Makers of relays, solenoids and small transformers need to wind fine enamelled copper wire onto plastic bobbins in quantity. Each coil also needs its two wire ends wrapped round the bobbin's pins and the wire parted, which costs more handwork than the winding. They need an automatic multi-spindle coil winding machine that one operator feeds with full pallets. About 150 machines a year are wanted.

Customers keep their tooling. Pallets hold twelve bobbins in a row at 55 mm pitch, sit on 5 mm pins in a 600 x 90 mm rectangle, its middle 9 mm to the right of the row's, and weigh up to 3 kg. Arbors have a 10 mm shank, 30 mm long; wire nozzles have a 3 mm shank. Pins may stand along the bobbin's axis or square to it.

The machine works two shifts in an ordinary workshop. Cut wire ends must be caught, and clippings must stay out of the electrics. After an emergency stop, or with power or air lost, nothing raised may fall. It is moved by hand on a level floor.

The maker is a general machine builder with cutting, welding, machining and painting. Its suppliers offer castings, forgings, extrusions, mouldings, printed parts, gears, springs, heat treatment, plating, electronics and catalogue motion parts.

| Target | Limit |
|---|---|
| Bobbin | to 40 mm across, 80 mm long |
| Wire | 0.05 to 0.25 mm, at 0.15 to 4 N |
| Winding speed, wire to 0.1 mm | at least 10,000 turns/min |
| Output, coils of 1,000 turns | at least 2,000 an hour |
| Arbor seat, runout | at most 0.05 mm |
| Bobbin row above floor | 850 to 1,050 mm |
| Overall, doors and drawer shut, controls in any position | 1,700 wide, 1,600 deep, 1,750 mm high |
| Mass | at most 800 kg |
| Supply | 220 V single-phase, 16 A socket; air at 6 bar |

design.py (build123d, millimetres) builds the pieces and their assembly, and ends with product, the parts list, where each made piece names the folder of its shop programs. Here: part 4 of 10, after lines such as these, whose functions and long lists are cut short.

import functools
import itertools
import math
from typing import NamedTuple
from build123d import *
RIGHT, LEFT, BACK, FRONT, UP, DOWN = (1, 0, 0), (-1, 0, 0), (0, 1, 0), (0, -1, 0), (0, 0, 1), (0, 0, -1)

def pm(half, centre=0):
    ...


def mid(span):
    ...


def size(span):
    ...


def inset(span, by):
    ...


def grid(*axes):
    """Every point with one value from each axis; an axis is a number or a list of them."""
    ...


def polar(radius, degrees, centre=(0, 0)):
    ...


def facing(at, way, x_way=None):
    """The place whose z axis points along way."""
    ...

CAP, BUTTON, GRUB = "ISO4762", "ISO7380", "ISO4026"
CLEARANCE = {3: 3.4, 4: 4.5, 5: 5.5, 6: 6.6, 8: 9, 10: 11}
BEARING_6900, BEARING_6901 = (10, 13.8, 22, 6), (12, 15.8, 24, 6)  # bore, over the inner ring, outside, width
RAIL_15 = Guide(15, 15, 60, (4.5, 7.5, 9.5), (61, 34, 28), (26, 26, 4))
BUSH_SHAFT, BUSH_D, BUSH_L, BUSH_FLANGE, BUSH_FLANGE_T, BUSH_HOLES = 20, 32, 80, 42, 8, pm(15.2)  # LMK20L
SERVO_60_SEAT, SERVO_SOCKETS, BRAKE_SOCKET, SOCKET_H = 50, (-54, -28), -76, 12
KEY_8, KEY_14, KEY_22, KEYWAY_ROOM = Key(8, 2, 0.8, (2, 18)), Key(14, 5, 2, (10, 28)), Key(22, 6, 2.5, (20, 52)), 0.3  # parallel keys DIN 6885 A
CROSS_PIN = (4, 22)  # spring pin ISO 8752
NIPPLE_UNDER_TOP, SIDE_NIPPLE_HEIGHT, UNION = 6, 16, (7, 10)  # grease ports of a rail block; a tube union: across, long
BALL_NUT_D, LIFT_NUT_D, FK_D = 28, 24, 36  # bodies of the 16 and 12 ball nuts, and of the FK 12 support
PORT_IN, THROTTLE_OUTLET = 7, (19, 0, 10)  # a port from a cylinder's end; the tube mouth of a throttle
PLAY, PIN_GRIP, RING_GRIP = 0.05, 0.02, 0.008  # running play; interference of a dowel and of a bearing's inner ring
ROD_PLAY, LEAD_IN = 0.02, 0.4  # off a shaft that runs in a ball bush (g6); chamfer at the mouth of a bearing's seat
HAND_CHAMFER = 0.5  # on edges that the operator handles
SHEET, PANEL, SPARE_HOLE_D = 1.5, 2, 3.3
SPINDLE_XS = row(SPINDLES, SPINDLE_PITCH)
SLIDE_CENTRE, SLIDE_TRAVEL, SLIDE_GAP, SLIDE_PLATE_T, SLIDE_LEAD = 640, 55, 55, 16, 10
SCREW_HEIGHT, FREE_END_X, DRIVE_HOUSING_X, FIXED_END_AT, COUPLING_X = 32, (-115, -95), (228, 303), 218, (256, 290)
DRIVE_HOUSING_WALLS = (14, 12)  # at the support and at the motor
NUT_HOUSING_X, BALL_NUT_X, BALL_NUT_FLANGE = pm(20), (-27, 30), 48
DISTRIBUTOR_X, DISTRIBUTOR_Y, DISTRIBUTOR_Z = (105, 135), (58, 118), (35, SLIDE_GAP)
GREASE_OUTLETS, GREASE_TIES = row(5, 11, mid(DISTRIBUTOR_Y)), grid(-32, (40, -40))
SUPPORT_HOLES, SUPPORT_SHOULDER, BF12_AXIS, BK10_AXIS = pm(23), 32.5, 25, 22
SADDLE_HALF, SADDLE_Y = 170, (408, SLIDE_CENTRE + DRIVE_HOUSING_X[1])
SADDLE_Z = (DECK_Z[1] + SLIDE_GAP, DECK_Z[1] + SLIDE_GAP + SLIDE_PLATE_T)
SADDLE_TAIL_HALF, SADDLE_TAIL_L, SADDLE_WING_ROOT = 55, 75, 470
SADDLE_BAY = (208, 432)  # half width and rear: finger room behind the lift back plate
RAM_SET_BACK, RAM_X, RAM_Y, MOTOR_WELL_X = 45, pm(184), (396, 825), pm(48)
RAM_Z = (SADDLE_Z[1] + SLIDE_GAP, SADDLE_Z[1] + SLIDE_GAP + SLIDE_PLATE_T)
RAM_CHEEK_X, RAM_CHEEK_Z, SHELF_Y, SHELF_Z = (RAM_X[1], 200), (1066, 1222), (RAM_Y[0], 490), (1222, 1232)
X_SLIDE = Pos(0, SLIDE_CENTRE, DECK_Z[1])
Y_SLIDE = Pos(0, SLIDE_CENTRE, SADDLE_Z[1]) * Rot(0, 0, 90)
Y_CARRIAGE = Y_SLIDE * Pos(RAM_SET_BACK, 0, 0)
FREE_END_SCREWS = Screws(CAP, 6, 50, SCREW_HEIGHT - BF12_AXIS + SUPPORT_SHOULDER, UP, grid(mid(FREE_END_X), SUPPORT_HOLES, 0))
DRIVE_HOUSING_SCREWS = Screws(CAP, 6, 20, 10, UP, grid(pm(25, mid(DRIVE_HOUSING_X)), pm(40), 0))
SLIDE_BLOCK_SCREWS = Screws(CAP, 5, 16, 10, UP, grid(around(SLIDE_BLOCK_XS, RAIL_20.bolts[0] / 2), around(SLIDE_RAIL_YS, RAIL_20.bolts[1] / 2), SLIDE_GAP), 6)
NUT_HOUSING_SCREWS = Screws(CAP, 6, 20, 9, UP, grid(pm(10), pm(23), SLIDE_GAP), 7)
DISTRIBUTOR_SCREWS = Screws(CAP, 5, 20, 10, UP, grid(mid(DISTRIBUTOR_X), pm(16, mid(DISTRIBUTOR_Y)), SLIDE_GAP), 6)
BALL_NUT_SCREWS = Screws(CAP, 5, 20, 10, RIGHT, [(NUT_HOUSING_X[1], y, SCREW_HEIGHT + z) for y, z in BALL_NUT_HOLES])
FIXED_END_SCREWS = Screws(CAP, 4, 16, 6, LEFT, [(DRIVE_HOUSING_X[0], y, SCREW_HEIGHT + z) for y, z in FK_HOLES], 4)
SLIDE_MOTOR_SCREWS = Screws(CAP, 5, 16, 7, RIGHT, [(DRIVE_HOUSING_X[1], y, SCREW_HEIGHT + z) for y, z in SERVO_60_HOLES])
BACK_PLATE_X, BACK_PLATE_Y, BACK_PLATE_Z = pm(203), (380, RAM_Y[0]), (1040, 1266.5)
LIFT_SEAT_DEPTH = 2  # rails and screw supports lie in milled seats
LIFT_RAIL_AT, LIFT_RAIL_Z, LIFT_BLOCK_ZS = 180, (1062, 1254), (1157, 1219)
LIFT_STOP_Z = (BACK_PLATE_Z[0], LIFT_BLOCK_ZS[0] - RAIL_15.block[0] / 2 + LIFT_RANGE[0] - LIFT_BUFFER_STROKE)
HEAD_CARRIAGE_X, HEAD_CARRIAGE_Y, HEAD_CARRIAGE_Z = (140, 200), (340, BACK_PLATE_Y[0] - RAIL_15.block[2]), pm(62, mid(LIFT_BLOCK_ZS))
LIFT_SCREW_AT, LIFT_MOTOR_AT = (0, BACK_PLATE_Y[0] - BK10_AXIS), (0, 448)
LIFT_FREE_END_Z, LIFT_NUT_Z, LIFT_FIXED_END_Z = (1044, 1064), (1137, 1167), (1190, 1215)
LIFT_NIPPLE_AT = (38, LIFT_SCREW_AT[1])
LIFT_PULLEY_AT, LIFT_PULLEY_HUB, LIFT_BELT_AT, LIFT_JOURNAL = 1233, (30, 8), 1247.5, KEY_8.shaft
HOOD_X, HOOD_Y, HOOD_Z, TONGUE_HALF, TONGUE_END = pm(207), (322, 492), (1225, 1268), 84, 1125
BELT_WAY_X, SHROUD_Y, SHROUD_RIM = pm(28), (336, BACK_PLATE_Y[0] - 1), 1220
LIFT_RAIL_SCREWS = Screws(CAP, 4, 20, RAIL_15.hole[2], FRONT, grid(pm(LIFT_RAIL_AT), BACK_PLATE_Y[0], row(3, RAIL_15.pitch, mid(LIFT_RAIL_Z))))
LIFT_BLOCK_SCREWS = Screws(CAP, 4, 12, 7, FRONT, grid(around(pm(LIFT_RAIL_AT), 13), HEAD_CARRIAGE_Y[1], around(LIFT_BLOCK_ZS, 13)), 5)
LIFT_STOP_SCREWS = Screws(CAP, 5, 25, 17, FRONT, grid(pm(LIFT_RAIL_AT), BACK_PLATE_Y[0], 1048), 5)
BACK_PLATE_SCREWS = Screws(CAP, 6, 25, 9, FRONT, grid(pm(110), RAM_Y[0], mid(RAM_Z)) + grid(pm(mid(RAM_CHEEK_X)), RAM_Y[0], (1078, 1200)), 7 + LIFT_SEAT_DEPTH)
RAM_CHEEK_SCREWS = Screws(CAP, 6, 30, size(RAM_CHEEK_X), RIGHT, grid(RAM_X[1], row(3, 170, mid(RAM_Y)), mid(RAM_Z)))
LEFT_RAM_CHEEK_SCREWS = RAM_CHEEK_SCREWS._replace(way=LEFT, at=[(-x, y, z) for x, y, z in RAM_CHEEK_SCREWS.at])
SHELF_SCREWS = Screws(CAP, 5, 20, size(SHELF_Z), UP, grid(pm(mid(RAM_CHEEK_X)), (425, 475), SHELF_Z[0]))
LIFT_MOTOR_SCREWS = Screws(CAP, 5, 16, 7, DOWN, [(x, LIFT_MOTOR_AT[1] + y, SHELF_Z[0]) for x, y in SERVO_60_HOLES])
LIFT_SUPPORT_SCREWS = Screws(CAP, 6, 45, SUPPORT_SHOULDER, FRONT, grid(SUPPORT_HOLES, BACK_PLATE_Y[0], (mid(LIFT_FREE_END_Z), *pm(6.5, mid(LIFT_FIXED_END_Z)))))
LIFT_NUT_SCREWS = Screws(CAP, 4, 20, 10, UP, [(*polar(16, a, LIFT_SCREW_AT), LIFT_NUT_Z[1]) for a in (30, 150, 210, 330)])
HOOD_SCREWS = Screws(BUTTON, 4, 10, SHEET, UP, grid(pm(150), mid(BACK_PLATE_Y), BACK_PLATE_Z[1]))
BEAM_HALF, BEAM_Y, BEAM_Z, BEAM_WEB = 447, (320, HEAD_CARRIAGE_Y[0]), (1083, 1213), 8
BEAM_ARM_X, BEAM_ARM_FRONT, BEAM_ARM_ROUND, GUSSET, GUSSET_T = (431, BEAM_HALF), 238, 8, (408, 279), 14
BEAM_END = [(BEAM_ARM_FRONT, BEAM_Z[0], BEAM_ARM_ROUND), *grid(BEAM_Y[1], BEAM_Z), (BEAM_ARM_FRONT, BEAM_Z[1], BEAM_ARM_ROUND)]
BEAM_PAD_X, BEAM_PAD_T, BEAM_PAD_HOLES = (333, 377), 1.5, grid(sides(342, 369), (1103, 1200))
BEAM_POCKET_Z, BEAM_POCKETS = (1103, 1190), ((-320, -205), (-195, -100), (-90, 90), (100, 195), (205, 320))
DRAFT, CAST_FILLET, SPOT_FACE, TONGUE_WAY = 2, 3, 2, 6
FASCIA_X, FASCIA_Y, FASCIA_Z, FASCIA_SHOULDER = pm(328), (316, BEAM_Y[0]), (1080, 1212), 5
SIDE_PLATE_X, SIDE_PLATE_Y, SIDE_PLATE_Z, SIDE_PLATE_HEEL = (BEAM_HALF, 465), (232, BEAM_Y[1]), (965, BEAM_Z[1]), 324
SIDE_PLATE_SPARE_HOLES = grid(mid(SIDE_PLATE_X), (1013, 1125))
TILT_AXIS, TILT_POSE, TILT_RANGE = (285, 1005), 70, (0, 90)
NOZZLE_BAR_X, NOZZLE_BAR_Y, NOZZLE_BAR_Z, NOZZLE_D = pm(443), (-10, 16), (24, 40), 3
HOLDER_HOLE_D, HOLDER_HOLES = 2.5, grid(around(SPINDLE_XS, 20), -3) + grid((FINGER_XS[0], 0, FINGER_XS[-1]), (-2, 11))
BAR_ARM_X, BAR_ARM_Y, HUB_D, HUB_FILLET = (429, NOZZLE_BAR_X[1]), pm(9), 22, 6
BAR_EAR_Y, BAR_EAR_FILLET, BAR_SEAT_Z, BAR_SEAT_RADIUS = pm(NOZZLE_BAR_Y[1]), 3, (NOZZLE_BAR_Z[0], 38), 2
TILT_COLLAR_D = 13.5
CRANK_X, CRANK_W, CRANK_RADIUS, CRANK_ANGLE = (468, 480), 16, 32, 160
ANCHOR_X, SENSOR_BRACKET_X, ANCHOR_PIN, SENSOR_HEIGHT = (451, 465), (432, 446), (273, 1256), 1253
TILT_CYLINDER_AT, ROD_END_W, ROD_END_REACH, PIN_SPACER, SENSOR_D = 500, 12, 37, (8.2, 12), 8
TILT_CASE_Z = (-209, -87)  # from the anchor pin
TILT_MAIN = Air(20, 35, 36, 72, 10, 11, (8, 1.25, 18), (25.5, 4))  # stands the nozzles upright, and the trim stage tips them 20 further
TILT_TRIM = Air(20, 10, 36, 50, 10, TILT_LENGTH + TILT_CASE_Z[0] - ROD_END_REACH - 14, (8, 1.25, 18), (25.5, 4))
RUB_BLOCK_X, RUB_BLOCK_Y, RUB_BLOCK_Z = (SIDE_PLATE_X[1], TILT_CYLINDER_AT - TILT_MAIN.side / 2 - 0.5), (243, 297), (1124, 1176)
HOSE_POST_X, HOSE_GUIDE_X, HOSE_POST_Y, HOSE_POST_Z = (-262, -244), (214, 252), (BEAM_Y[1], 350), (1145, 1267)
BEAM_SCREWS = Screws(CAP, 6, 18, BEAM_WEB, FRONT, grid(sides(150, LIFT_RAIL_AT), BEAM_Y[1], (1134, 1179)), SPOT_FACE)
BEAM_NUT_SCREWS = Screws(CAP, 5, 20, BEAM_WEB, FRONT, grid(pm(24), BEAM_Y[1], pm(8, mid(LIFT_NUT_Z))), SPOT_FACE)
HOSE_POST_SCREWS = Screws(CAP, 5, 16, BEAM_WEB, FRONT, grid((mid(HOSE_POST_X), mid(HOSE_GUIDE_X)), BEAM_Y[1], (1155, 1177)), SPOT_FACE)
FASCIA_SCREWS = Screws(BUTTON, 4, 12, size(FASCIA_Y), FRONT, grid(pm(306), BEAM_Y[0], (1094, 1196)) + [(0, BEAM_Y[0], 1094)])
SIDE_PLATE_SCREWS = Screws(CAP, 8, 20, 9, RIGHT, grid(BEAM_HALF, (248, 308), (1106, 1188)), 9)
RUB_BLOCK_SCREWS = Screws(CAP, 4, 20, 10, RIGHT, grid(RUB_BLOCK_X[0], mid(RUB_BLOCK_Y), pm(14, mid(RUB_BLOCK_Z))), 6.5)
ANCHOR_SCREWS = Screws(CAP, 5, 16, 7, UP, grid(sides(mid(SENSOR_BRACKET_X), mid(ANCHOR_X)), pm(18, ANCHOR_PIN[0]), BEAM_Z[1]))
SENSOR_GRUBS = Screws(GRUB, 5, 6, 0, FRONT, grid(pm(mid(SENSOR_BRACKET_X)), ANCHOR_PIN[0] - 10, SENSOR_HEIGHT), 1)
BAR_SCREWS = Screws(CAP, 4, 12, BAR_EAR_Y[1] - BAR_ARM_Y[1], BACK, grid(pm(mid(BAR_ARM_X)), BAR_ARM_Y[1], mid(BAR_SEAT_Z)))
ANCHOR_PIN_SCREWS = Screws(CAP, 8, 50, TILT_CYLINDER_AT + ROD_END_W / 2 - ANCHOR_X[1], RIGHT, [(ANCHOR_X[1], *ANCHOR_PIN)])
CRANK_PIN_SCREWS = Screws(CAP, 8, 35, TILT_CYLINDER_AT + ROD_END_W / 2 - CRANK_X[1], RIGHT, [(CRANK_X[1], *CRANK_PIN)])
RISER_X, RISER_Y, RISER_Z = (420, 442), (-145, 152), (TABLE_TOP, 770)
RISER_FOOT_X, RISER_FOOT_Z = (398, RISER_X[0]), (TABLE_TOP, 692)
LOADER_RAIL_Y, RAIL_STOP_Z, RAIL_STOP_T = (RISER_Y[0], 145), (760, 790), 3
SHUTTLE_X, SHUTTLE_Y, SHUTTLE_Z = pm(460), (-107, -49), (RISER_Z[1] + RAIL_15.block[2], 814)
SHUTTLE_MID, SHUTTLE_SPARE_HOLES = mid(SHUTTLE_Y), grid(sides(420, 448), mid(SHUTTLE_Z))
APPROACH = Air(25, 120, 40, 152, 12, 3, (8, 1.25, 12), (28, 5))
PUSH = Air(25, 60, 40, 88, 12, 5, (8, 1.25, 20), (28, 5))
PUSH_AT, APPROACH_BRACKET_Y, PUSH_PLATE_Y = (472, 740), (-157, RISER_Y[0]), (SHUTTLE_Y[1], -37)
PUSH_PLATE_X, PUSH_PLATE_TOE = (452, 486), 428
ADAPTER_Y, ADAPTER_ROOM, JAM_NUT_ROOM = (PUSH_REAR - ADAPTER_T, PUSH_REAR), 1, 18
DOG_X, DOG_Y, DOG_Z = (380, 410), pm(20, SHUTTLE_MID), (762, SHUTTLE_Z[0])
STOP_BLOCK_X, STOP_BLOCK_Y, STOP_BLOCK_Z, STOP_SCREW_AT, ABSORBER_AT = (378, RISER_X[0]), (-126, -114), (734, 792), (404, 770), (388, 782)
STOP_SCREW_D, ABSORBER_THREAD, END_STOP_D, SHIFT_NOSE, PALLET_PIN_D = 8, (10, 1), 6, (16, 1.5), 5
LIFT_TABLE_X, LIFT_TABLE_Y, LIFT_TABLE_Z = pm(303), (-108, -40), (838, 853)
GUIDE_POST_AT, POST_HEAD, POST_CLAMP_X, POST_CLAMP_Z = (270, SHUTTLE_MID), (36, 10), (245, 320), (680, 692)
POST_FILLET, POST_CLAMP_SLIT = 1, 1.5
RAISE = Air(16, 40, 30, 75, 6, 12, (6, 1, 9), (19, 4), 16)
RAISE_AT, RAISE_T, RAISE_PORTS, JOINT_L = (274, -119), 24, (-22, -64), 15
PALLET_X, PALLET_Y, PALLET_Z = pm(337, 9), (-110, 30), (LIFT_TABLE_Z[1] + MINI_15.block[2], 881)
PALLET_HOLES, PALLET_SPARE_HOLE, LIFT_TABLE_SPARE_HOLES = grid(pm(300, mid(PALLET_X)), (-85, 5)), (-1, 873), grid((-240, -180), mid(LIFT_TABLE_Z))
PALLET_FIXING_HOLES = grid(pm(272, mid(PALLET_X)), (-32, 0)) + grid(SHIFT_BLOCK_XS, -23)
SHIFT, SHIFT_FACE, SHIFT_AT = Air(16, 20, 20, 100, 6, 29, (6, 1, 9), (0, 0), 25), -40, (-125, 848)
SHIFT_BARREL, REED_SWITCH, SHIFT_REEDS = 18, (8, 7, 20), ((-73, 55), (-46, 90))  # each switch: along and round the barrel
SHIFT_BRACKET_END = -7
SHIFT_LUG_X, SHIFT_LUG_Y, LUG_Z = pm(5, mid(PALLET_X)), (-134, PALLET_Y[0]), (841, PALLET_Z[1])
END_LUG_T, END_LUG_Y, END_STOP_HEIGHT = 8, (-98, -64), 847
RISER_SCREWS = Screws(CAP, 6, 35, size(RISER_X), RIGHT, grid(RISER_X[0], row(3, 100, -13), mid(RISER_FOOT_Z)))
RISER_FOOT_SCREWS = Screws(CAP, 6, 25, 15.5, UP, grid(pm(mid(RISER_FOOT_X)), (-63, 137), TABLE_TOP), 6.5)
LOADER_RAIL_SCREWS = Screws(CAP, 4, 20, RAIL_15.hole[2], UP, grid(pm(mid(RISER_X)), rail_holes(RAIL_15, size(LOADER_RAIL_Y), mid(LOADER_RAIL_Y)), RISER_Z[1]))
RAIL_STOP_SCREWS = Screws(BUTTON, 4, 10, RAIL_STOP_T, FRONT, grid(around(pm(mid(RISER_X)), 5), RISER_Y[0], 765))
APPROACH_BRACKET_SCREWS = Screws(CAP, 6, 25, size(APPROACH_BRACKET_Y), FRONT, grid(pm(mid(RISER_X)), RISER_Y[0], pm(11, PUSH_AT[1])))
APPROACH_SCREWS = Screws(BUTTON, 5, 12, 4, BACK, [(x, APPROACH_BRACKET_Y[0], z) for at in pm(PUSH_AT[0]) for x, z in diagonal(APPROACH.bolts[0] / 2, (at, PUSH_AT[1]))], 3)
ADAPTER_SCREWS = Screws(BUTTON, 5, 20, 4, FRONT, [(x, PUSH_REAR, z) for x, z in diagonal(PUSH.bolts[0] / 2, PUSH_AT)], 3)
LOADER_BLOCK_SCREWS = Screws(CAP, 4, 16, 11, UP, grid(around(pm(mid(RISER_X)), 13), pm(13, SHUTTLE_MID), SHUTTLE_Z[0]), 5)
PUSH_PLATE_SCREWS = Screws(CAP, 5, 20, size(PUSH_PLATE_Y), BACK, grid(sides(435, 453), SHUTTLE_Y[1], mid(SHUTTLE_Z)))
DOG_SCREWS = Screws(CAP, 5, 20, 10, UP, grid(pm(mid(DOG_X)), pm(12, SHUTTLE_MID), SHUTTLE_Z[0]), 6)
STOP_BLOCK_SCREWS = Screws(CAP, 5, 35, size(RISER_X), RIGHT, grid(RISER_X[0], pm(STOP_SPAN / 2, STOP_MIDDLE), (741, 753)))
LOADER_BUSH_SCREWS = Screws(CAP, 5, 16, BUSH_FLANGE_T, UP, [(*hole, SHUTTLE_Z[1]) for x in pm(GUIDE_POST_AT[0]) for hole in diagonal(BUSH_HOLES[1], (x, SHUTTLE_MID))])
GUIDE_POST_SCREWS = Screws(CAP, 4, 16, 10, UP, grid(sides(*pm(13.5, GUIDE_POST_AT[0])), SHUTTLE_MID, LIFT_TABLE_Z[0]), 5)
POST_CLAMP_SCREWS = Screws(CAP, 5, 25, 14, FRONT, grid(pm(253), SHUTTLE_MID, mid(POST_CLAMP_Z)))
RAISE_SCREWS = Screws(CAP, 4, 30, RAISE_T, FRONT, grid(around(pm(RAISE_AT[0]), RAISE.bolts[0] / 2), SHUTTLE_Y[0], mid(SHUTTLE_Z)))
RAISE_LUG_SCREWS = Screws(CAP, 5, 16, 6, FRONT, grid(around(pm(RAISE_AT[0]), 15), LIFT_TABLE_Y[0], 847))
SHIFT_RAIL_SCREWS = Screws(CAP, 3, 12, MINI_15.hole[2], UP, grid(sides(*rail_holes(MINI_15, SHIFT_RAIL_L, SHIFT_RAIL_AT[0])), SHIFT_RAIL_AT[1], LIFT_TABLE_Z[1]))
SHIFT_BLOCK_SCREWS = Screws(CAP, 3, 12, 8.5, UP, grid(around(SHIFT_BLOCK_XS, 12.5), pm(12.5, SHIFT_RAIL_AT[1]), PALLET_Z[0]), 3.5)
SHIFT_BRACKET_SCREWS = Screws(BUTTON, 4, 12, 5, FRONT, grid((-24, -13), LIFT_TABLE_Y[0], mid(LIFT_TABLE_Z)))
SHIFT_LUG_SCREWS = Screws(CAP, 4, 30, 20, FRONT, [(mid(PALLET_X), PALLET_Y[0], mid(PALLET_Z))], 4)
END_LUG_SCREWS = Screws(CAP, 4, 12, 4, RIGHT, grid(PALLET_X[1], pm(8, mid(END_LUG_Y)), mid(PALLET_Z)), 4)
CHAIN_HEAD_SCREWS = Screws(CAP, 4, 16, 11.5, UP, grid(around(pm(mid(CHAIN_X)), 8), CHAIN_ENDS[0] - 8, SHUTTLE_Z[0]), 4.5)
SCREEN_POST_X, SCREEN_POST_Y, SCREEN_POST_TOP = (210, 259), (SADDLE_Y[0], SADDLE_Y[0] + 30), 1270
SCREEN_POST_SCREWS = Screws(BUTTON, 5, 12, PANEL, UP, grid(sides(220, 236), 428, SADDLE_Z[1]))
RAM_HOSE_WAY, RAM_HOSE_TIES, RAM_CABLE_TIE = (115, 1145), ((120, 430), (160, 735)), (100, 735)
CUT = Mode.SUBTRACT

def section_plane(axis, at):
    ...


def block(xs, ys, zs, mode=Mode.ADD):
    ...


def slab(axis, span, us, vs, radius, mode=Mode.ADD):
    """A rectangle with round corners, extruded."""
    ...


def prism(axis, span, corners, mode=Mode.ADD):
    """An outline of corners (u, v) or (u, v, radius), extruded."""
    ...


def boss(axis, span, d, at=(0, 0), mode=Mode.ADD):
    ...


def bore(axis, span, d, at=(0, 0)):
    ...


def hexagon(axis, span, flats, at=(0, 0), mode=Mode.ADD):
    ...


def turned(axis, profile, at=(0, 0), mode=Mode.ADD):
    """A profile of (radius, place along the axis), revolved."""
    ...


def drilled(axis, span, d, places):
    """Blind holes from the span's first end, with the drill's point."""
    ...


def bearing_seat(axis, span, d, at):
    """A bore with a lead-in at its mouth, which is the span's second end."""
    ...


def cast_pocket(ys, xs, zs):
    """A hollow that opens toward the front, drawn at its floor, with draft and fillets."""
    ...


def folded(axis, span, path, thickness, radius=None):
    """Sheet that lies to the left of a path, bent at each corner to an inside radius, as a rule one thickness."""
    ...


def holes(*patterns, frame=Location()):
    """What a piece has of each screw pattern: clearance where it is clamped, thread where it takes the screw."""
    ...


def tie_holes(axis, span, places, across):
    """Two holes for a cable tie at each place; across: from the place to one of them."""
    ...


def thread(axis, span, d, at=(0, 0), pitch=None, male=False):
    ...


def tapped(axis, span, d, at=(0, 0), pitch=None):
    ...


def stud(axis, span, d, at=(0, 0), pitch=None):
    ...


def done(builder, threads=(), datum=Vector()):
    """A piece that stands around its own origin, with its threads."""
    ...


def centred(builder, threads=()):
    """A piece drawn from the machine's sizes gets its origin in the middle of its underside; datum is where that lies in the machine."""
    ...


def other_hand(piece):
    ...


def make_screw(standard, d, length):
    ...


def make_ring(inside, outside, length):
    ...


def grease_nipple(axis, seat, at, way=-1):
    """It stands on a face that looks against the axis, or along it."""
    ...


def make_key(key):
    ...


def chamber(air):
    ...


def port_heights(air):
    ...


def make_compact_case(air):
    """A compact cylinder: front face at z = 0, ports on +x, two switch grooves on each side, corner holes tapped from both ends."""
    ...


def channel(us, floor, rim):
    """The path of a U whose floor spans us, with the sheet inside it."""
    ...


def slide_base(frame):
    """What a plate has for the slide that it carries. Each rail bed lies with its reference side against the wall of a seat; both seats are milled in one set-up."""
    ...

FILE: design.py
def make_grease_distributor():
    (outlets, inlet), height = DISTRIBUTOR_X, mid(DISTRIBUTOR_Z)
    with BuildPart() as p:
        block(DISTRIBUTOR_X, DISTRIBUTOR_Y, DISTRIBUTOR_Z)
        for y in GREASE_OUTLETS:
            hexagon("x", (outlets, outlets - UNION[1]), UNION[0], (y, height))
        hexagon("x", (inlet, SADDLE_HALF), 10, (mid(DISTRIBUTOR_Y), height))  # brings the nipple out from under the plate
        grease_nipple("x", SADDLE_HALF, (mid(DISTRIBUTOR_Y), height), 1)
        threads = tapped("z", (SLIDE_GAP, SLIDE_GAP - 12), DISTRIBUTOR_SCREWS.d, [at[:2] for at in DISTRIBUTOR_SCREWS.at])
    return done(p, threads)


def carriage_holes(frame):
    """What a plate has for the slide that it rides on."""
    holes(SLIDE_BLOCK_SCREWS, NUT_HOUSING_SCREWS, DISTRIBUTOR_SCREWS, frame=frame)
    underside, ties = frame.position.Z + SLIDE_GAP, [tuple((frame * Pos(at)).position)[:2] for at in GREASE_TIES]
    tie_holes("z", (underside, underside + SLIDE_PLATE_T), ties, tuple(8 * frame.x_axis.direction))


def make_screw_support(journal, thick, axis, rows):
    with BuildPart() as p:
        block(pm(thick / 2), pm(30), (0, SUPPORT_SHOULDER))
        block(pm(thick / 2), pm(17), (0, axis + 17))
        bore("x", pm(thick / 2), journal + PLAY, (0, axis))
        bore("z", (0, SUPPORT_SHOULDER), CLEARANCE[6], grid(rows, SUPPORT_HOLES))
    return done(p)


def make_support_pad():
    with BuildPart() as p:
        block(FREE_END_X, pm(30), (0, SCREW_HEIGHT - BF12_AXIS))
        holes(FREE_END_SCREWS)
    return centred(p)


def make_flanged_support():
    centre, flange = (0, SCREW_HEIGHT), (FIXED_END_AT, DRIVE_HOUSING_X[0])
    with BuildPart() as p:
        slab("x", flange, pm(22), pm(22, SCREW_HEIGHT), 6)
        boss("x", (flange[1], FIXED_END_AT + 27), FK_D - PLAY, centre)
        bore("x", (FIXED_END_AT, FIXED_END_AT + 27), 12 + PLAY, centre)
        holes(FIXED_END_SCREWS)
    return centred(p)


def make_drive_housing():
    (near, far), centre = DRIVE_HOUSING_X, (0, SCREW_HEIGHT)
    with BuildPart() as p:
        block(DRIVE_HOUSING_X, pm(48), (0, DRIVE_HOUSING_SCREWS.grip))
        block(DRIVE_HOUSING_X, pm(32), (0, 2 * SCREW_HEIGHT))
        slab("z", (10, 2 * SCREW_HEIGHT), (near + DRIVE_HOUSING_WALLS[0], far - DRIVE_HOUSING_WALLS[1]), pm(20), 9, CUT)  # room to tighten the coupling
        bore("x", DRIVE_HOUSING_X, FK_D, centre)  # FK 12 mount
        bore("x", (far - 4, far), SERVO_60_SEAT, centre)  # servo 60 input
        holes(DRIVE_HOUSING_SCREWS, FIXED_END_SCREWS, SLIDE_MOTOR_SCREWS)
    return centred(p)


def make_slide_ball_screw():
    centre = (0, SCREW_HEIGHT)
    with BuildPart() as p:
        boss("x", (FREE_END_X[0], FIXED_END_AT + 51), 10, centre)
        boss("x", (FREE_END_X[1] + 1, FIXED_END_AT - PLAY), 16, centre)
        boss("x", (FIXED_END_AT - PLAY, FIXED_END_AT + 36), 12, centre)  # screw end 12
    return centred(p, thread("x", (FIXED_END_AT + 24, FIXED_END_AT + 36), 12, centre, 1, male=True))


def make_slide_ball_nut():
    centre, flange = (0, SCREW_HEIGHT), (NUT_HOUSING_X[1], BALL_NUT_X[1])
    with BuildPart() as p:
        boss("x", flange, BALL_NUT_FLANGE, centre)
        block(flange, pm(BALL_NUT_FLANGE), pm(20, SCREW_HEIGHT), Mode.INTERSECT)
        hexagon("y", (0, BALL_NUT_FLANGE / 2 + UNION[1]), UNION[0], (mid(flange), SCREW_HEIGHT))  # union for the grease line
        boss("x", BALL_NUT_X, BALL_NUT_D - PLAY, centre)
        bore("x", BALL_NUT_X, 16 + 2 * PLAY, centre)
        holes(BALL_NUT_SCREWS)
    return done(p)


def make_nut_housing():
    with BuildPart() as p:
        block(NUT_HOUSING_X, pm(30), (10, SLIDE_GAP))
        bore("x", NUT_HOUSING_X, BALL_NUT_D, (0, SCREW_HEIGHT))  # nut housing 16
        holes(BALL_NUT_SCREWS, NUT_HOUSING_SCREWS)
    return centred(p)


def make_coupling():
    centre, (near, far) = (0, SCREW_HEIGHT), COUPLING_X
    with BuildPart() as p:
        turned("x", [(5, near), (15, near), (15, near + 12), (13, near + 12), (13, far - 12), (15, far - 12), (15, far), (7, far), (7, near + 15), (5, near + 15)], centre)
    return centred(p)


def make_saddle():
    (front, rear), wing, root = SADDLE_Y, SCREEN_POST_X[1], SADDLE_WING_ROOT
    half = [(*SADDLE_BAY, 11), (SADDLE_BAY[0], front), (wing, front), (wing, root), (SADDLE_HALF, root, 11), (SADDLE_HALF, rear - SADDLE_TAIL_L), (SADDLE_TAIL_HALF, rear)]
    with BuildPart() as p:
        prism("z", SADDLE_Z, half + [(-x, *rest) for x, *rest in half[::-1]])
        carriage_holes(X_SLIDE)
        slide_base(Y_SLIDE)
        holes(SCREEN_POST_SCREWS)
    return centred(p)


def make_ram():
    with BuildPart() as p:
        block(RAM_X, RAM_Y, RAM_Z)
        slab("z", RAM_Z, MOTOR_WELL_X, (BACK_PLATE_Y[0], SHELF_Y[1]), 10, CUT)  # the lift motor hangs through it
        tie_holes("z", RAM_Z, [RAM_CABLE_TIE] + [(side * x, y) for side in (-1, 1) for x, y in RAM_HOSE_TIES], (9, 0))
        carriage_holes(Y_CARRIAGE)
        holes(BACK_PLATE_SCREWS, RAM_CHEEK_SCREWS, LEFT_RAM_CHEEK_SCREWS)
    return centred(p)


def make_ram_cheek():
    (front, rear), (low, top) = RAM_Y, RAM_CHEEK_Z
    with BuildPart() as p:
        prism("x", RAM_CHEEK_X, [(front, low), (SHELF_Y[1], low), (rear, RAM_Z[0] - 10), (rear, RAM_Z[1] + 10), (SHELF_Y[1], top), (front, top)])
        holes(RAM_CHEEK_SCREWS, BACK_PLATE_SCREWS, SHELF_SCREWS)
    return centred(p)


def make_lift_back_plate():
    seats, edge = (BACK_PLATE_Y[0] - LIFT_SEAT_DEPTH, BACK_PLATE_Y[0]), LIFT_RAIL_AT - RAIL_15.width / 2
    ys = (seats[0], BACK_PLATE_Y[1])
    with BuildPart() as p:
        block(BACK_PLATE_X, ys, BACK_PLATE_Z)
        for xs in ((BACK_PLATE_X[0], 0.5 - edge), pm(31), (edge, BACK_PLATE_X[1])):  # rail bed 15; the right rail lies against its edge
            block(xs, seats, BACK_PLATE_Z, CUT)
        slab("y", ys, BELT_WAY_X, (SHELF_Z[1], BACK_PLATE_Z[1] + 20), 8, CUT)
        bore("y", ys, 30, grid(pm(RAM_HOSE_WAY[0]), RAM_HOSE_WAY[1]))
        holes(LIFT_RAIL_SCREWS, LIFT_STOP_SCREWS, BACK_PLATE_SCREWS, LIFT_SUPPORT_SCREWS, HOOD_SCREWS)
    return centred(p)


def make_motor_shelf():
    with BuildPart() as p:
        block(pm(RAM_CHEEK_X[1]), (SHELF_Y[0] + 3, SHELF_Y[1]), SHELF_Z)
        bore("z", SHELF_Z, SERVO_60_SEAT, LIFT_MOTOR_AT)  # servo 60 input
        with BuildSketch(section_plane("z", SHELF_Z[0])), Locations(*[at[:2] for at in SHELF_SCREWS.at]):
            SlotCenterToCenter(5, CLEARANCE[5], rotation=90)  # to tension the belt
        extrude(amount=size(SHELF_Z), mode=CUT)
        holes(LIFT_MOTOR_SCREWS)
    return centred(p)


def make_lift_stop():
    with BuildPart() as p:
        block(pm(RAIL_15.width / 2, LIFT_RAIL_AT), (BACK_PLATE_Y[0] - 22, BACK_PLATE_Y[0]), LIFT_STOP_Z)
        holes(LIFT_STOP_SCREWS)
    return centred(p)


def make_lift_ball_screw():
    shoulder = LIFT_FIXED_END_Z[0]
    with BuildPart() as p:
        boss("z", (LIFT_FREE_END_Z[0], LIFT_PULLEY_AT + 21), LIFT_JOURNAL, LIFT_SCREW_AT)
        boss("z", (LIFT_FREE_END_Z[1] + 1, shoulder - PLAY), 12, LIFT_SCREW_AT)
        boss("z", (shoulder - PLAY, shoulder + 36), 10, LIFT_SCREW_AT)  # screw end 10
        with Locations((*LIFT_SCREW_AT, LIFT_PULLEY_AT)):
            add(make_key(KEY_8), mode=CUT)
    return centred(p, thread("z", (shoulder + 22, shoulder + 36), 10, LIFT_SCREW_AT, 1, male=True))


def make_lift_ball_nut():
    flange = (LIFT_NUT_Z[1], LIFT_NUT_Z[1] + LIFT_NUT_SCREWS.grip)
    with BuildPart() as p:
        boss("z", flange, 40, LIFT_SCREW_AT)
        block(pm(21), pm(15, LIFT_SCREW_AT[1]), flange, Mode.INTERSECT)
        boss("z", LIFT_NUT_Z, LIFT_NUT_D - PLAY, LIFT_SCREW_AT)
        block((0, LIFT_NIPPLE_AT[0] + 4), pm(3.5, LIFT_NIPPLE_AT[1]), inset(flange, 1))  # elbow: the gun comes from below, behind the beam
        grease_nipple("z", flange[0] + 1, LIFT_NIPPLE_AT)
        bore("z", (LIFT_NUT_Z[0], flange[1]), 12 + 2 * PLAY, LIFT_SCREW_AT)
        holes(LIFT_NUT_SCREWS)
    return centred(p)


def make_lift_nut_housing():
    with BuildPart() as p:
        block(pm(30), (HEAD_CARRIAGE_Y[0], BACK_PLATE_Y[0] - 4), LIFT_NUT_Z)
        bore("z", LIFT_NUT_Z, LIFT_NUT_D, LIFT_SCREW_AT)
        holes(LIFT_NUT_SCREWS, BEAM_NUT_SCREWS)
    return centred(p)


def make_head_carriage():
    with BuildPart() as p:
        block(HEAD_CARRIAGE_X, HEAD_CARRIAGE_Y, HEAD_CARRIAGE_Z)  # square block 15 table
        holes(LIFT_BLOCK_SCREWS)
        bore("y", HEAD_CARRIAGE_Y, BEAM_SCREWS.d, [(x, z) for x, _, z in BEAM_SCREWS.at if x > 0])  # M6
        bore("y", HEAD_CARRIAGE_Y, BEAM_SCREWS.d, [(x, 2 * mid(LIFT_BLOCK_ZS) - z) for x, _, z in BEAM_SCREWS.at if x > 0])  # for use on the left
    return centred(p)


def make_lift_hood():
    (front, rear), (rim, top) = HOOD_Y, HOOD_Z
    with BuildPart() as p:
        folded("y", inset(HOOD_Y, 2 * SHEET), channel(HOOD_X, top, rim), SHEET)
        folded("x", inset(HOOD_X, 2 * SHEET), [(rear, rim), (rear, top), (front, top), (front, rim)], SHEET)  # the rear flange shields the belt
        half = [(HOOD_X[1], top - 2 * SHEET), (HOOD_X[1], rim), (TONGUE_HALF, rim, 3), (TONGUE_HALF, TONGUE_END, 3)]
        prism("y", (front, front + SHEET), half + [(-x, *rest) for x, *rest in half[::-1]])
        holes(HOOD_SCREWS)
    return centred(p)


def make_pulley_shroud():
    """Inside the hood, it closes round the lift screw's pulley and belt"""
    (left, right), (front, rear) = inset(BELT_WAY_X, -SHEET), SHROUD_Y
    with BuildPart() as p:
        folded("z", (SHROUD_RIM, HOOD_Z[1] - SHEET), [(left, rear), (left, front), (right, front), (right, rear)], SHEET)
    return centred(p)


# ---- Nozzle head
def beam_blank(front, stock=0):
    """The beam without its holes; front: its face at the height of the pads; stock: on the rear, the ends and the two edges."""
    (face, rear), inner, lean = BEAM_Y, BEAM_ARM_X[0], math.tan(math.radians(DRAFT))
    tip, ramp = inner + lean * (GUSSET[1] - BEAM_ARM_FRONT), face - front
    outline = [(0, front), (BEAM_PAD_X[1] + BEAM_PAD_T - ramp, front), (BEAM_PAD_X[1] + BEAM_PAD_T, face), (GUSSET[0], face, 2 * CAST_FILLET), (inner, GUSSET[1], 2 * CAST_FILLET)]
    outline += [(tip, BEAM_ARM_FRONT, CAST_FILLET), (BEAM_HALF + stock, BEAM_ARM_FRONT), (BEAM_HALF + stock, rear + stock), (0, rear + stock)]
    prism("z", inset(BEAM_Z, -stock), outline)
    cast_pocket((GUSSET[1] - 10, face + 1), (GUSSET[0] - 8, inner - 2.5), inset(BEAM_Z, GUSSET_T + 1))
    mirror(about=Plane.YZ)
    for xs in BEAM_POCKETS:
        cast_pocket((front, rear - BEAM_WEB - SPOT_FACE), xs, BEAM_POCKET_Z)


def make_head_beam():
    front, top = BEAM_Y[0], BEAM_Z[1]
    with BuildPart() as p:
        beam_blank(front - BEAM_PAD_T)
        prism("x", pm(BEAM_HALF), BEAM_END, Mode.INTERSECT)
        block(pm(BEAM_PAD_X[0]), (front - BEAM_PAD_T, front), BEAM_Z, CUT)  # leaves two pads for a cutter unit
        block(inset(BEAM_POCKETS[2], CAST_FILLET), (front, front + TONGUE_WAY), (BEAM_POCKET_Z[1] - 10, top), CUT)  # the hood's tongue passes here
        drilled("y", (front - BEAM_PAD_T, front + 12), 5, BEAM_PAD_HOLES)
        holes(BEAM_SCREWS, BEAM_NUT_SCREWS, HOSE_POST_SCREWS, FASCIA_SCREWS, ANCHOR_SCREWS)
        for side in (-1, 1):
            bore("x", (side * (BEAM_ARM_X[0] - 2 * CAST_FILLET), side * BEAM_HALF), SIDE_PLATE_SCREWS.d, [at[1:] for at in SIDE_PLATE_SCREWS.at])  # M8
    return centred(p)


def make_fascia():
    with BuildPart() as p:
        slab("y", FASCIA_Y, FASCIA_X, FASCIA_Z, 2)
        bore("y", FASCIA_Y, FASCIA_SHOULDER + 0.8, [(x, z) for x, _, z in FASCIA_SCREWS.at])  # room for the acrylic to grow
    return centred(p)


def make_fascia_screw():
    """Its shoulder takes the screw's force, and its head only keeps the acrylic."""
    _, d, length, grip = FASCIA_SCREWS[:4]
    with BuildPart() as p:
        add(make_screw(BUTTON, d, length))
        boss("z", (-grip, 0), FASCIA_SHOULDER)
    return done(p, thread("z", (-grip, -length), d, male=True))


def make_hose_post():
    with BuildPart() as p:
        block(HOSE_POST_X, HOSE_POST_Y, HOSE_POST_Z)
        holes(HOSE_POST_SCREWS)
    return centred(p)


def make_hose_guide():
    (left, right), (low, top) = HOSE_GUIDE_X, HOSE_POST_Z
    with BuildPart() as p:
        prism("y", HOSE_POST_Y, [(left, low), (right, low), (right, top, 30), (left, top)])
        holes(HOSE_POST_SCREWS)
    return centred(p)


def make_right_side_plate():
    (front, rear), (low, top) = SIDE_PLATE_Y, SIDE_PLATE_Z
    with BuildPart() as p:
        prism("x", SIDE_PLATE_X, [(front, low, 18), (SIDE_PLATE_HEEL, low, 4), (SIDE_PLATE_HEEL, BEAM_Z[0], 7), (rear, BEAM_Z[0]), (rear, top), (front, top, 10)])
        bore("x", SIDE_PLATE_X, BEARING_6900[2] - 3, TILT_AXIS)
        bearing_seat("x", (SIDE_PLATE_X[1] - BEARING_6900[3], SIDE_PLATE_X[1]), BEARING_6900[2] - RING_GRIP, TILT_AXIS)  # housing seat 6900
        drilled("y", (front, front + 10), SPARE_HOLE_D, SIDE_PLATE_SPARE_HOLES)
        holes(SIDE_PLATE_SCREWS, ANCHOR_SCREWS, RUB_BLOCK_SCREWS)
    return centred(p)


def make_left_side_plate():
    return other_hand(make_right_side_plate())


def make_rub_block():
    """It keeps the tilt cylinder from turning on its rod ends."""
    with BuildPart() as p:
        slab("x", RUB_BLOCK_X, RUB_BLOCK_Y, RUB_BLOCK_Z, 1)
        holes(RUB_BLOCK_SCREWS)
    return centred(p)


def head_bracket(xs, top):
    y, foot = ANCHOR_PIN[0], BEAM_Z[1]
    half = [(24, foot), (24, foot + ANCHOR_SCREWS.grip), (11, foot + ANCHOR_SCREWS.grip, 2.7), (11, top)]
    prism("x", xs, [(y + u, *rest) for u, *rest in half] + [(y - u, *rest) for u, *rest in half[::-1]])
    holes(ANCHOR_SCREWS)


def make_cylinder_anchor():
    with BuildPart() as p:
        head_bracket(ANCHOR_X, ANCHOR_PIN[1] + 8)
        bore("x", ANCHOR_X, ANCHOR_PIN_SCREWS.d, ANCHOR_PIN)  # M8
    return centred(p)


def make_sensor_bracket():
    """Its bore and set screw take a sensor or a guide rod that comes with a coil's tooling."""
    with BuildPart() as p:
        head_bracket(SENSOR_BRACKET_X, SENSOR_HEIGHT + 8)
        bore("x", SENSOR_BRACKET_X, SENSOR_D, (ANCHOR_PIN[0], SENSOR_HEIGHT))
        holes(SENSOR_GRUBS)
    return centred(p)

def make_nozzle_bar():
    (inner, end), seat = BAR_ARM_X, inset(BAR_ARM_X, -BAR_SEAT_RADIUS)
    half = [(inner, NOZZLE_BAR_Y[0], BAR_EAR_FILLET), (inner, BAR_EAR_Y[0]), *grid(end, BAR_EAR_Y)]
    with BuildPart() as p:
        prism("z", NOZZLE_BAR_Z, half + [(-x, *rest) for x, *rest in half[::-1]])
        for side in (-1, 1):  # seats for the arms
            slab("z", BAR_SEAT_Z, [side * x for x in seat], BAR_ARM_Y, BAR_SEAT_RADIUS, CUT)
        bore("z", NOZZLE_BAR_Z, NOZZLE_D, grid(SPINDLE_XS, 0))  # nozzle seats 3 H7
        bore("z", NOZZLE_BAR_Z, HOLDER_HOLE_D, HOLDER_HOLES)  # for nozzle holders
        for side in swung(0):
            holes(BAR_SCREWS, frame=side)
    return centred(p)


def make_bar_arm():
    with BuildPart() as p:
        boss("x", BAR_ARM_X, HUB_D)
        block(BAR_ARM_X, BAR_ARM_Y, (0, BAR_SEAT_Z[1]))
        fillet(p.edges().filter_by(Axis.X).filter_by_position(Axis.Z, 1, HUB_D / 2), HUB_FILLET)
        bore("x", BAR_ARM_X, BEARING_6900[0])
        bore("y", BAR_ARM_Y, BAR_SCREWS.d, (mid(BAR_ARM_X), mid(BAR_SEAT_Z)))  # M4
        bore("y", pm(HUB_D), CROSS_PIN[0], (mid(BAR_ARM_X), 0))
    return centred(p)


def make_tilt_trunnion():
    with BuildPart() as p:
        boss("x", (BAR_ARM_X[0], CRANK_X[1]), BEARING_6900[0])  # shaft seat 6900
        chamfer(p.edges().filter_by(GeomType.CIRCLE), 0.5)
        boss("x", (BAR_ARM_X[1], SIDE_PLATE_X[1] - BEARING_6900[3]), TILT_COLLAR_D)
        bore("y", pm(HUB_D), CROSS_PIN[0], (mid(BAR_ARM_X), 0))
        bore("z", pm(HUB_D), CROSS_PIN[0], (mid(CRANK_X), 0))
    return centred(p)


def make_tilt_crank():
    pin = polar(CRANK_RADIUS, CRANK_ANGLE)
    with BuildPart() as p:
        with BuildSketch(section_plane("x", CRANK_X[0])) as lever:
            Circle(HUB_D / 2)
            with Locations(polar((CRANK_RADIUS + CRANK_W / 2) / 2, CRANK_ANGLE)):
                RectangleRounded(CRANK_RADIUS + CRANK_W / 2, CRANK_W, 2, rotation=CRANK_ANGLE)
            fillet(lever.vertices().sort_by_distance((*polar(HUB_D / 2, CRANK_ANGLE), 0))[:2], HUB_FILLET)
        extrude(amount=size(CRANK_X))
        bore("x", CRANK_X, BEARING_6900[0])
        bore("x", CRANK_X, CRANK_PIN_SCREWS.d, pin)  # M8
        bore("z", pm(HUB_D), CROSS_PIN[0], (mid(CRANK_X), 0))
    return centred(p)


def make_anchor_spacer():
    return make_ring(*PIN_SPACER, ANCHOR_PIN_SCREWS.grip - ROD_END_W)


def make_crank_spacer():
    return make_ring(*PIN_SPACER, CRANK_PIN_SCREWS.grip - ROD_END_W)


def make_rod_end_ball():
    half = ROD_END_W / 2
    with BuildPart() as p:
        turned("x", [(4, -half), (6.5, -half), (8, -4.55), (7, -4.55), (7, 4.55), (8, 4.55), (6.5, half), (4, half)])
    return done(p)


def make_rod_end():
    with BuildPart() as p:
        boss("x", pm(4.5), 23)
        fillet(p.edges().filter_by(GeomType.CIRCLE), 1.5)
        turned("z", [(0, -9), (4, -9), (6.25, -16), (6.25, 6 - ROD_END_REACH), (0, 6 - ROD_END_REACH)])
        hexagon("z", (-ROD_END_REACH, 6 - ROD_END_REACH), 14)
        bore("x", pm(4.5), 14 + PLAY)
        threads = tapped("z", (-ROD_END_REACH, 17 - ROD_END_REACH), 8)
    return done(p, threads)


def tilt_port_heights():
    return [TILT_CASE_Z[1] + z for z in port_heights(TILT_MAIN)] + [TILT_CASE_Z[0] - z for z in port_heights(TILT_TRIM)[::-1]]


def make_tilt_cylinder():
    """Two compact cylinders back to back, for the angles at which the bar winds and wraps pins."""
    main, trim, half = make_compact_case(TILT_MAIN), make_compact_case(TILT_TRIM), TILT_MAIN.side / 2
    with BuildPart() as p:
        with Locations((0, 0, TILT_CASE_Z[1])):
            add(main)
        with Locations(facing((0, 0, TILT_CASE_Z[0]), DOWN)):
            add(trim)
        with BuildSketch(Plane.XY.offset(TILT_CASE_Z[1] - TILT_MAIN.length)):  # seam between the barrels
            Rectangle(TILT_MAIN.side, TILT_MAIN.side)
            RectangleRounded(TILT_MAIN.side - 1, TILT_MAIN.side - 1, 3.5, mode=CUT)
        extrude(amount=0.4, both=True, mode=CUT)
    return done(p, thread("x", (half, half - 5), 5, grid(0, tilt_port_heights())))


# ---- Loader
def make_riser():
    with BuildPart() as p:
        block(RISER_X, RISER_Y, RISER_Z)  # rail bed 15
        holes(RISER_SCREWS, LOADER_RAIL_SCREWS, RAIL_STOP_SCREWS, APPROACH_BRACKET_SCREWS, STOP_BLOCK_SCREWS)
    return centred(p)


def make_riser_foot():
    with BuildPart() as p:
        block(RISER_FOOT_X, RISER_Y, RISER_FOOT_Z)
        bore("x", RISER_FOOT_X, RISER_SCREWS.d, [at[1:] for at in RISER_SCREWS.at])  # M6
        holes(RISER_FOOT_SCREWS)
    return centred(p)


def make_rail_stop():
    with BuildPart() as p:
        slab("y", (RISER_Y[0] - RAIL_STOP_T, RISER_Y[0]), RISER_X, RAIL_STOP_Z, 1)
        holes(RAIL_STOP_SCREWS)
    return centred(p)


def make_approach_bracket():
    half = APPROACH.side / 2
    with BuildPart() as p:
        slab("y", APPROACH_BRACKET_Y, (RISER_X[0], PUSH_AT[0] + half + 1), pm(half, PUSH_AT[1]), 3)
        block(pm(half + 2, PUSH_AT[0]), inset(ADAPTER_Y, -ADAPTER_ROOM), pm(half, PUSH_AT[1]), CUT)
        bore("y", APPROACH_BRACKET_Y, JAM_NUT_ROOM, PUSH_AT)
        holes(APPROACH_BRACKET_SCREWS, APPROACH_SCREWS)
    return centred(p)


def make_push_adapter():
    """It is screwed to the push cylinder's corner holes, and takes the approach rod with its jam nut"""
    with BuildPart() as p:
        slab("y", ADAPTER_Y, *[pm(PUSH.side / 2 + 1, at) for at in PUSH_AT], 4)
        threads = tapped("y", ADAPTER_Y, APPROACH.thread[0], PUSH_AT)
        holes(ADAPTER_SCREWS)
    return centred(p, threads)


def make_push_plate():
    (inner, outer), low, (under, top) = PUSH_PLATE_X, PUSH_AT[1] - PUSH.side / 2, SHUTTLE_Z
    with BuildPart() as p:
        prism("y", PUSH_PLATE_Y, [(PUSH_PLATE_TOE, under), (inner, under, 3.5), (inner, low), (outer, low), (outer, top, 14), (PUSH_PLATE_TOE, top)])
        bore("y", PUSH_PLATE_Y, 8.5, PUSH_AT)
        holes(PUSH_PLATE_SCREWS)
    return centred(p)


def bevel(xs, ys, zs):
    """Chamfers the straight edges of a plate's top and underside."""
    (low, top), k = zs, HAND_CHAMFER
    for axis, along, (near, far) in (("x", xs, ys), ("y", ys, xs)):
        side = [(k, low), (0, low + k), (0, top - k), (k, top)]
        prism(axis, along, [(far - u, z) for u, z in side] + [(near + u, z) for u, z in side[::-1]], Mode.INTERSECT)


def make_shuttle_beam():
    with BuildPart() as p:
        block(SHUTTLE_X, SHUTTLE_Y, SHUTTLE_Z)
        bevel(SHUTTLE_X, SHUTTLE_Y, SHUTTLE_Z)
        bore("z", SHUTTLE_Z, BUSH_D, grid(pm(GUIDE_POST_AT[0]), SHUTTLE_MID))  # bush seat LM20
        drilled("y", (SHUTTLE_Y[0], SHUTTLE_Y[0] + 8), 5, SHUTTLE_SPARE_HOLES)
        holes(LOADER_BLOCK_SCREWS, PUSH_PLATE_SCREWS, DOG_SCREWS, LOADER_BUSH_SCREWS, RAISE_SCREWS, CHAIN_HEAD_SCREWS)
    return centred(p)


def make_stop_dog():
    with BuildPart() as p:
        block(DOG_X, DOG_Y, DOG_Z)
        holes(DOG_SCREWS)
    return centred(p)


def make_stop_block():
    (inner, outer), (low, top) = STOP_BLOCK_X, STOP_BLOCK_Z
    with BuildPart() as p:
        prism("y", STOP_BLOCK_Y, [(outer, low), (outer, top), (inner, top), (inner, STOP_SCREW_AT[1]), (RISER_FOOT_X[0], low + 20, 8), (RISER_FOOT_X[0], low)])
        threads = tapped("y", STOP_BLOCK_Y, STOP_SCREW_D, STOP_SCREW_AT) + tapped("y", STOP_BLOCK_Y, ABSORBER_THREAD[0], ABSORBER_AT, ABSORBER_THREAD[1])
        holes(STOP_BLOCK_SCREWS)
    return centred(p, threads)


def make_shock_absorber():
    """Pushed in, with its cap at z = 0."""
    with BuildPart() as p:
        boss("z", (0, 6), 8)
        threads = stud("z", (6, 46), ABSORBER_THREAD[0], pitch=ABSORBER_THREAD[1])
        hexagon("z", (28, 31), 13)
    return done(p, threads)


def make_stop_screw(d, length):
    with BuildPart() as p:
        boss("z", (-length, 0), d)
        chamfer(p.edges().filter_by(GeomType.CIRCLE), 0.6)
    return done(p)


def make_guide_post():
    """Its stem is the ball bush's race: induction-hardened to 58 HRC, ground and hard-chromed."""
    top = LIFT_TABLE_Z[0]
    with BuildPart() as p:
        boss("z", (POST_CLAMP_Z[0], top), BUSH_SHAFT - ROD_PLAY, GUIDE_POST_AT)  # rod LM20
        chamfer(p.edges().sort_by(Axis.Z)[0], 1)
        boss("z", (top - POST_HEAD[1], top), POST_HEAD[0], GUIDE_POST_AT)
        fillet(p.edges().filter_by(GeomType.CIRCLE).group_by(Axis.Z)[-2].sort_by(SortBy.RADIUS)[0], POST_FILLET)
        holes(GUIDE_POST_SCREWS)
    return centred(p)


def make_post_clamp():
    with BuildPart() as p:
        block(POST_CLAMP_X, pm(POST_CLAMP_SCREWS.grip, SHUTTLE_MID), POST_CLAMP_Z)
        bore("z", POST_CLAMP_Z, BUSH_SHAFT, GUIDE_POST_AT)
        block((POST_CLAMP_X[0], GUIDE_POST_AT[0]), pm(POST_CLAMP_SLIT / 2, SHUTTLE_MID), POST_CLAMP_Z, CUT)
        holes(POST_CLAMP_SCREWS)
    return centred(p)


def make_lift_table():
    with BuildPart() as p:
        block(LIFT_TABLE_X, LIFT_TABLE_Y, LIFT_TABLE_Z)
        drilled("y", (LIFT_TABLE_Y[0], LIFT_TABLE_Y[0] + 8), SPARE_HOLE_D, LIFT_TABLE_SPARE_HOLES)
        holes(GUIDE_POST_SCREWS, RAISE_LUG_SCREWS, SHIFT_RAIL_SCREWS, SHIFT_BRACKET_SCREWS)
    return centred(p)


def make_raise_case():
    half = RAISE.side / 2
    with BuildPart() as p:
        with BuildSketch():
            RectangleRounded(RAISE.side, RAISE_T, 1.5)
        extrude(amount=-RAISE.length)
        for x, y in grid(pm(9.5), pm(RAISE_T / 2)):  # switch grooves
            block(pm(1.5, x), pm(3, y), (-RAISE.length, -RAISE.cap), CUT)
        bore("y", pm(RAISE_T / 2), CLEARANCE[4], grid(pm(RAISE.bolts[0] / 2), -size(SHUTTLE_Z) / 2))
        chamber(RAISE)
        threads = tapped("x", (half, half - 5), 5, grid(0, RAISE_PORTS))
    return done(p, threads)


def make_floating_joint():
    with BuildPart() as p:
        hexagon("z", (0, JOINT_L), 12)
        threads = tapped("z", (0, 10), 6) + stud("z", (JOINT_L, JOINT_L + 10), 6)
    return done(p, threads)


def make_raise_lug():
    (x, y), face, zs = RAISE_AT, LIFT_TABLE_Y[0], (LUG_Z[0], LIFT_TABLE_Z[1])
    half = [(22, face), (22, face - RAISE_LUG_SCREWS.grip), (8, face - RAISE_LUG_SCREWS.grip, 2.7), (8, y - 8, 2)]
    with BuildPart() as p:
        prism("z", zs, [(x + u, *rest) for u, *rest in half] + [(x - u, *rest) for u, *rest in half[::-1]])
        threads = tapped("z", zs, RAISE.thread[0], RAISE_AT)
        holes(RAISE_LUG_SCREWS)
    return centred(p, threads)


def pallet_ends():
    return within([Pos(mid(PALLET_X), 0, 0)], *[side * Pos(-mid(PALLET_X), 0, 0) for side in swung(mid(END_LUG_Y))])


def make_pallet_plate():
    with BuildPart() as p:
        slab("z", PALLET_Z, PALLET_X, PALLET_Y, 3)
        bevel(PALLET_X, PALLET_Y, PALLET_Z)
        bore("z", PALLET_Z, PALLET_PIN_D, PALLET_HOLES)  # locate the bobbin pallet
        bore("z", PALLET_Z, SPARE_HOLE_D, PALLET_FIXING_HOLES)
        drilled("y", (PALLET_Y[0], PALLET_Y[0] + 8), SPARE_HOLE_D, [PALLET_SPARE_HOLE])
        holes(SHIFT_BLOCK_SCREWS, SHIFT_LUG_SCREWS)
        for end in pallet_ends():
            holes(END_LUG_SCREWS, frame=end)
    return centred(p)


def make_end_lug():
    xs = (PALLET_X[1], PALLET_X[1] + END_LUG_T)
    with BuildPart() as p:
        block(xs, END_LUG_Y, LUG_Z)
        threads = tapped("x", xs, END_STOP_D, (mid(END_LUG_Y), END_STOP_HEIGHT))
        holes(END_LUG_SCREWS)
    return centred(p, threads)


def make_shift_lug():
    with BuildPart() as p:
        block(SHIFT_LUG_X, SHIFT_LUG_Y, LUG_Z)
        threads = tapped("x", SHIFT_LUG_X, SHIFT.thread[0], SHIFT_AT)
        holes(SHIFT_LUG_SCREWS)
    return centred(p, threads)


def make_shift_bracket():
    face, ear, tip, foot = LIFT_TABLE_Y[0], (SHIFT_FACE, SHIFT_FACE + 10), SHIFT_AT[0] - 12, LIFT_TABLE_Y[0] - SHIFT_BRACKET_SCREWS.grip
    with BuildPart() as p:
        prism("z", pm(12, SHIFT_AT[1]), [(ear[0], face), (ear[0], tip), (ear[1], tip), (ear[1], foot), (SHIFT_BRACKET_END, foot), (SHIFT_BRACKET_END, face)])
        threads = tapped("x", ear, SHIFT_NOSE[0], SHIFT_AT, SHIFT_NOSE[1])  # nose of a mini cylinder 16
        holes(SHIFT_BRACKET_SCREWS)
    return centred(p, threads)


def make_shift_case():
    half = SHIFT.side / 2
    with BuildPart() as p:
        boss("z", (-SHIFT.length, 0), SHIFT_BARREL)
        for z, angle in SHIFT_REEDS:
            boss("z", pm(3, z), SHIFT_BARREL + 1.5)  # band
            with Locations(Pos(0, 0, z) * Rot(0, 0, -angle) * Pos(SHIFT_BARREL / 2 + REED_SWITCH[0] / 2 - 0.5, 0, 0)):
                Box(*REED_SWITCH)
        for z in port_heights(SHIFT):
            slab("z", pm(PORT_IN, z), pm(half), pm(half), 6)
        threads = stud("z", (0, 12), SHIFT_NOSE[0], pitch=SHIFT_NOSE[1]) + tapped("x", (half, half - 5), 5, grid(0, port_heights(SHIFT)))
        chamber(SHIFT)
    return done(p, threads)


def root(rising, low, high):
    """Where a rising function passes through nought."""
    while high - low > 1e-9:
        middle = mid((low, high))
        low, high = (middle, high) if rising(middle) < 0 else (low, middle)
    return low
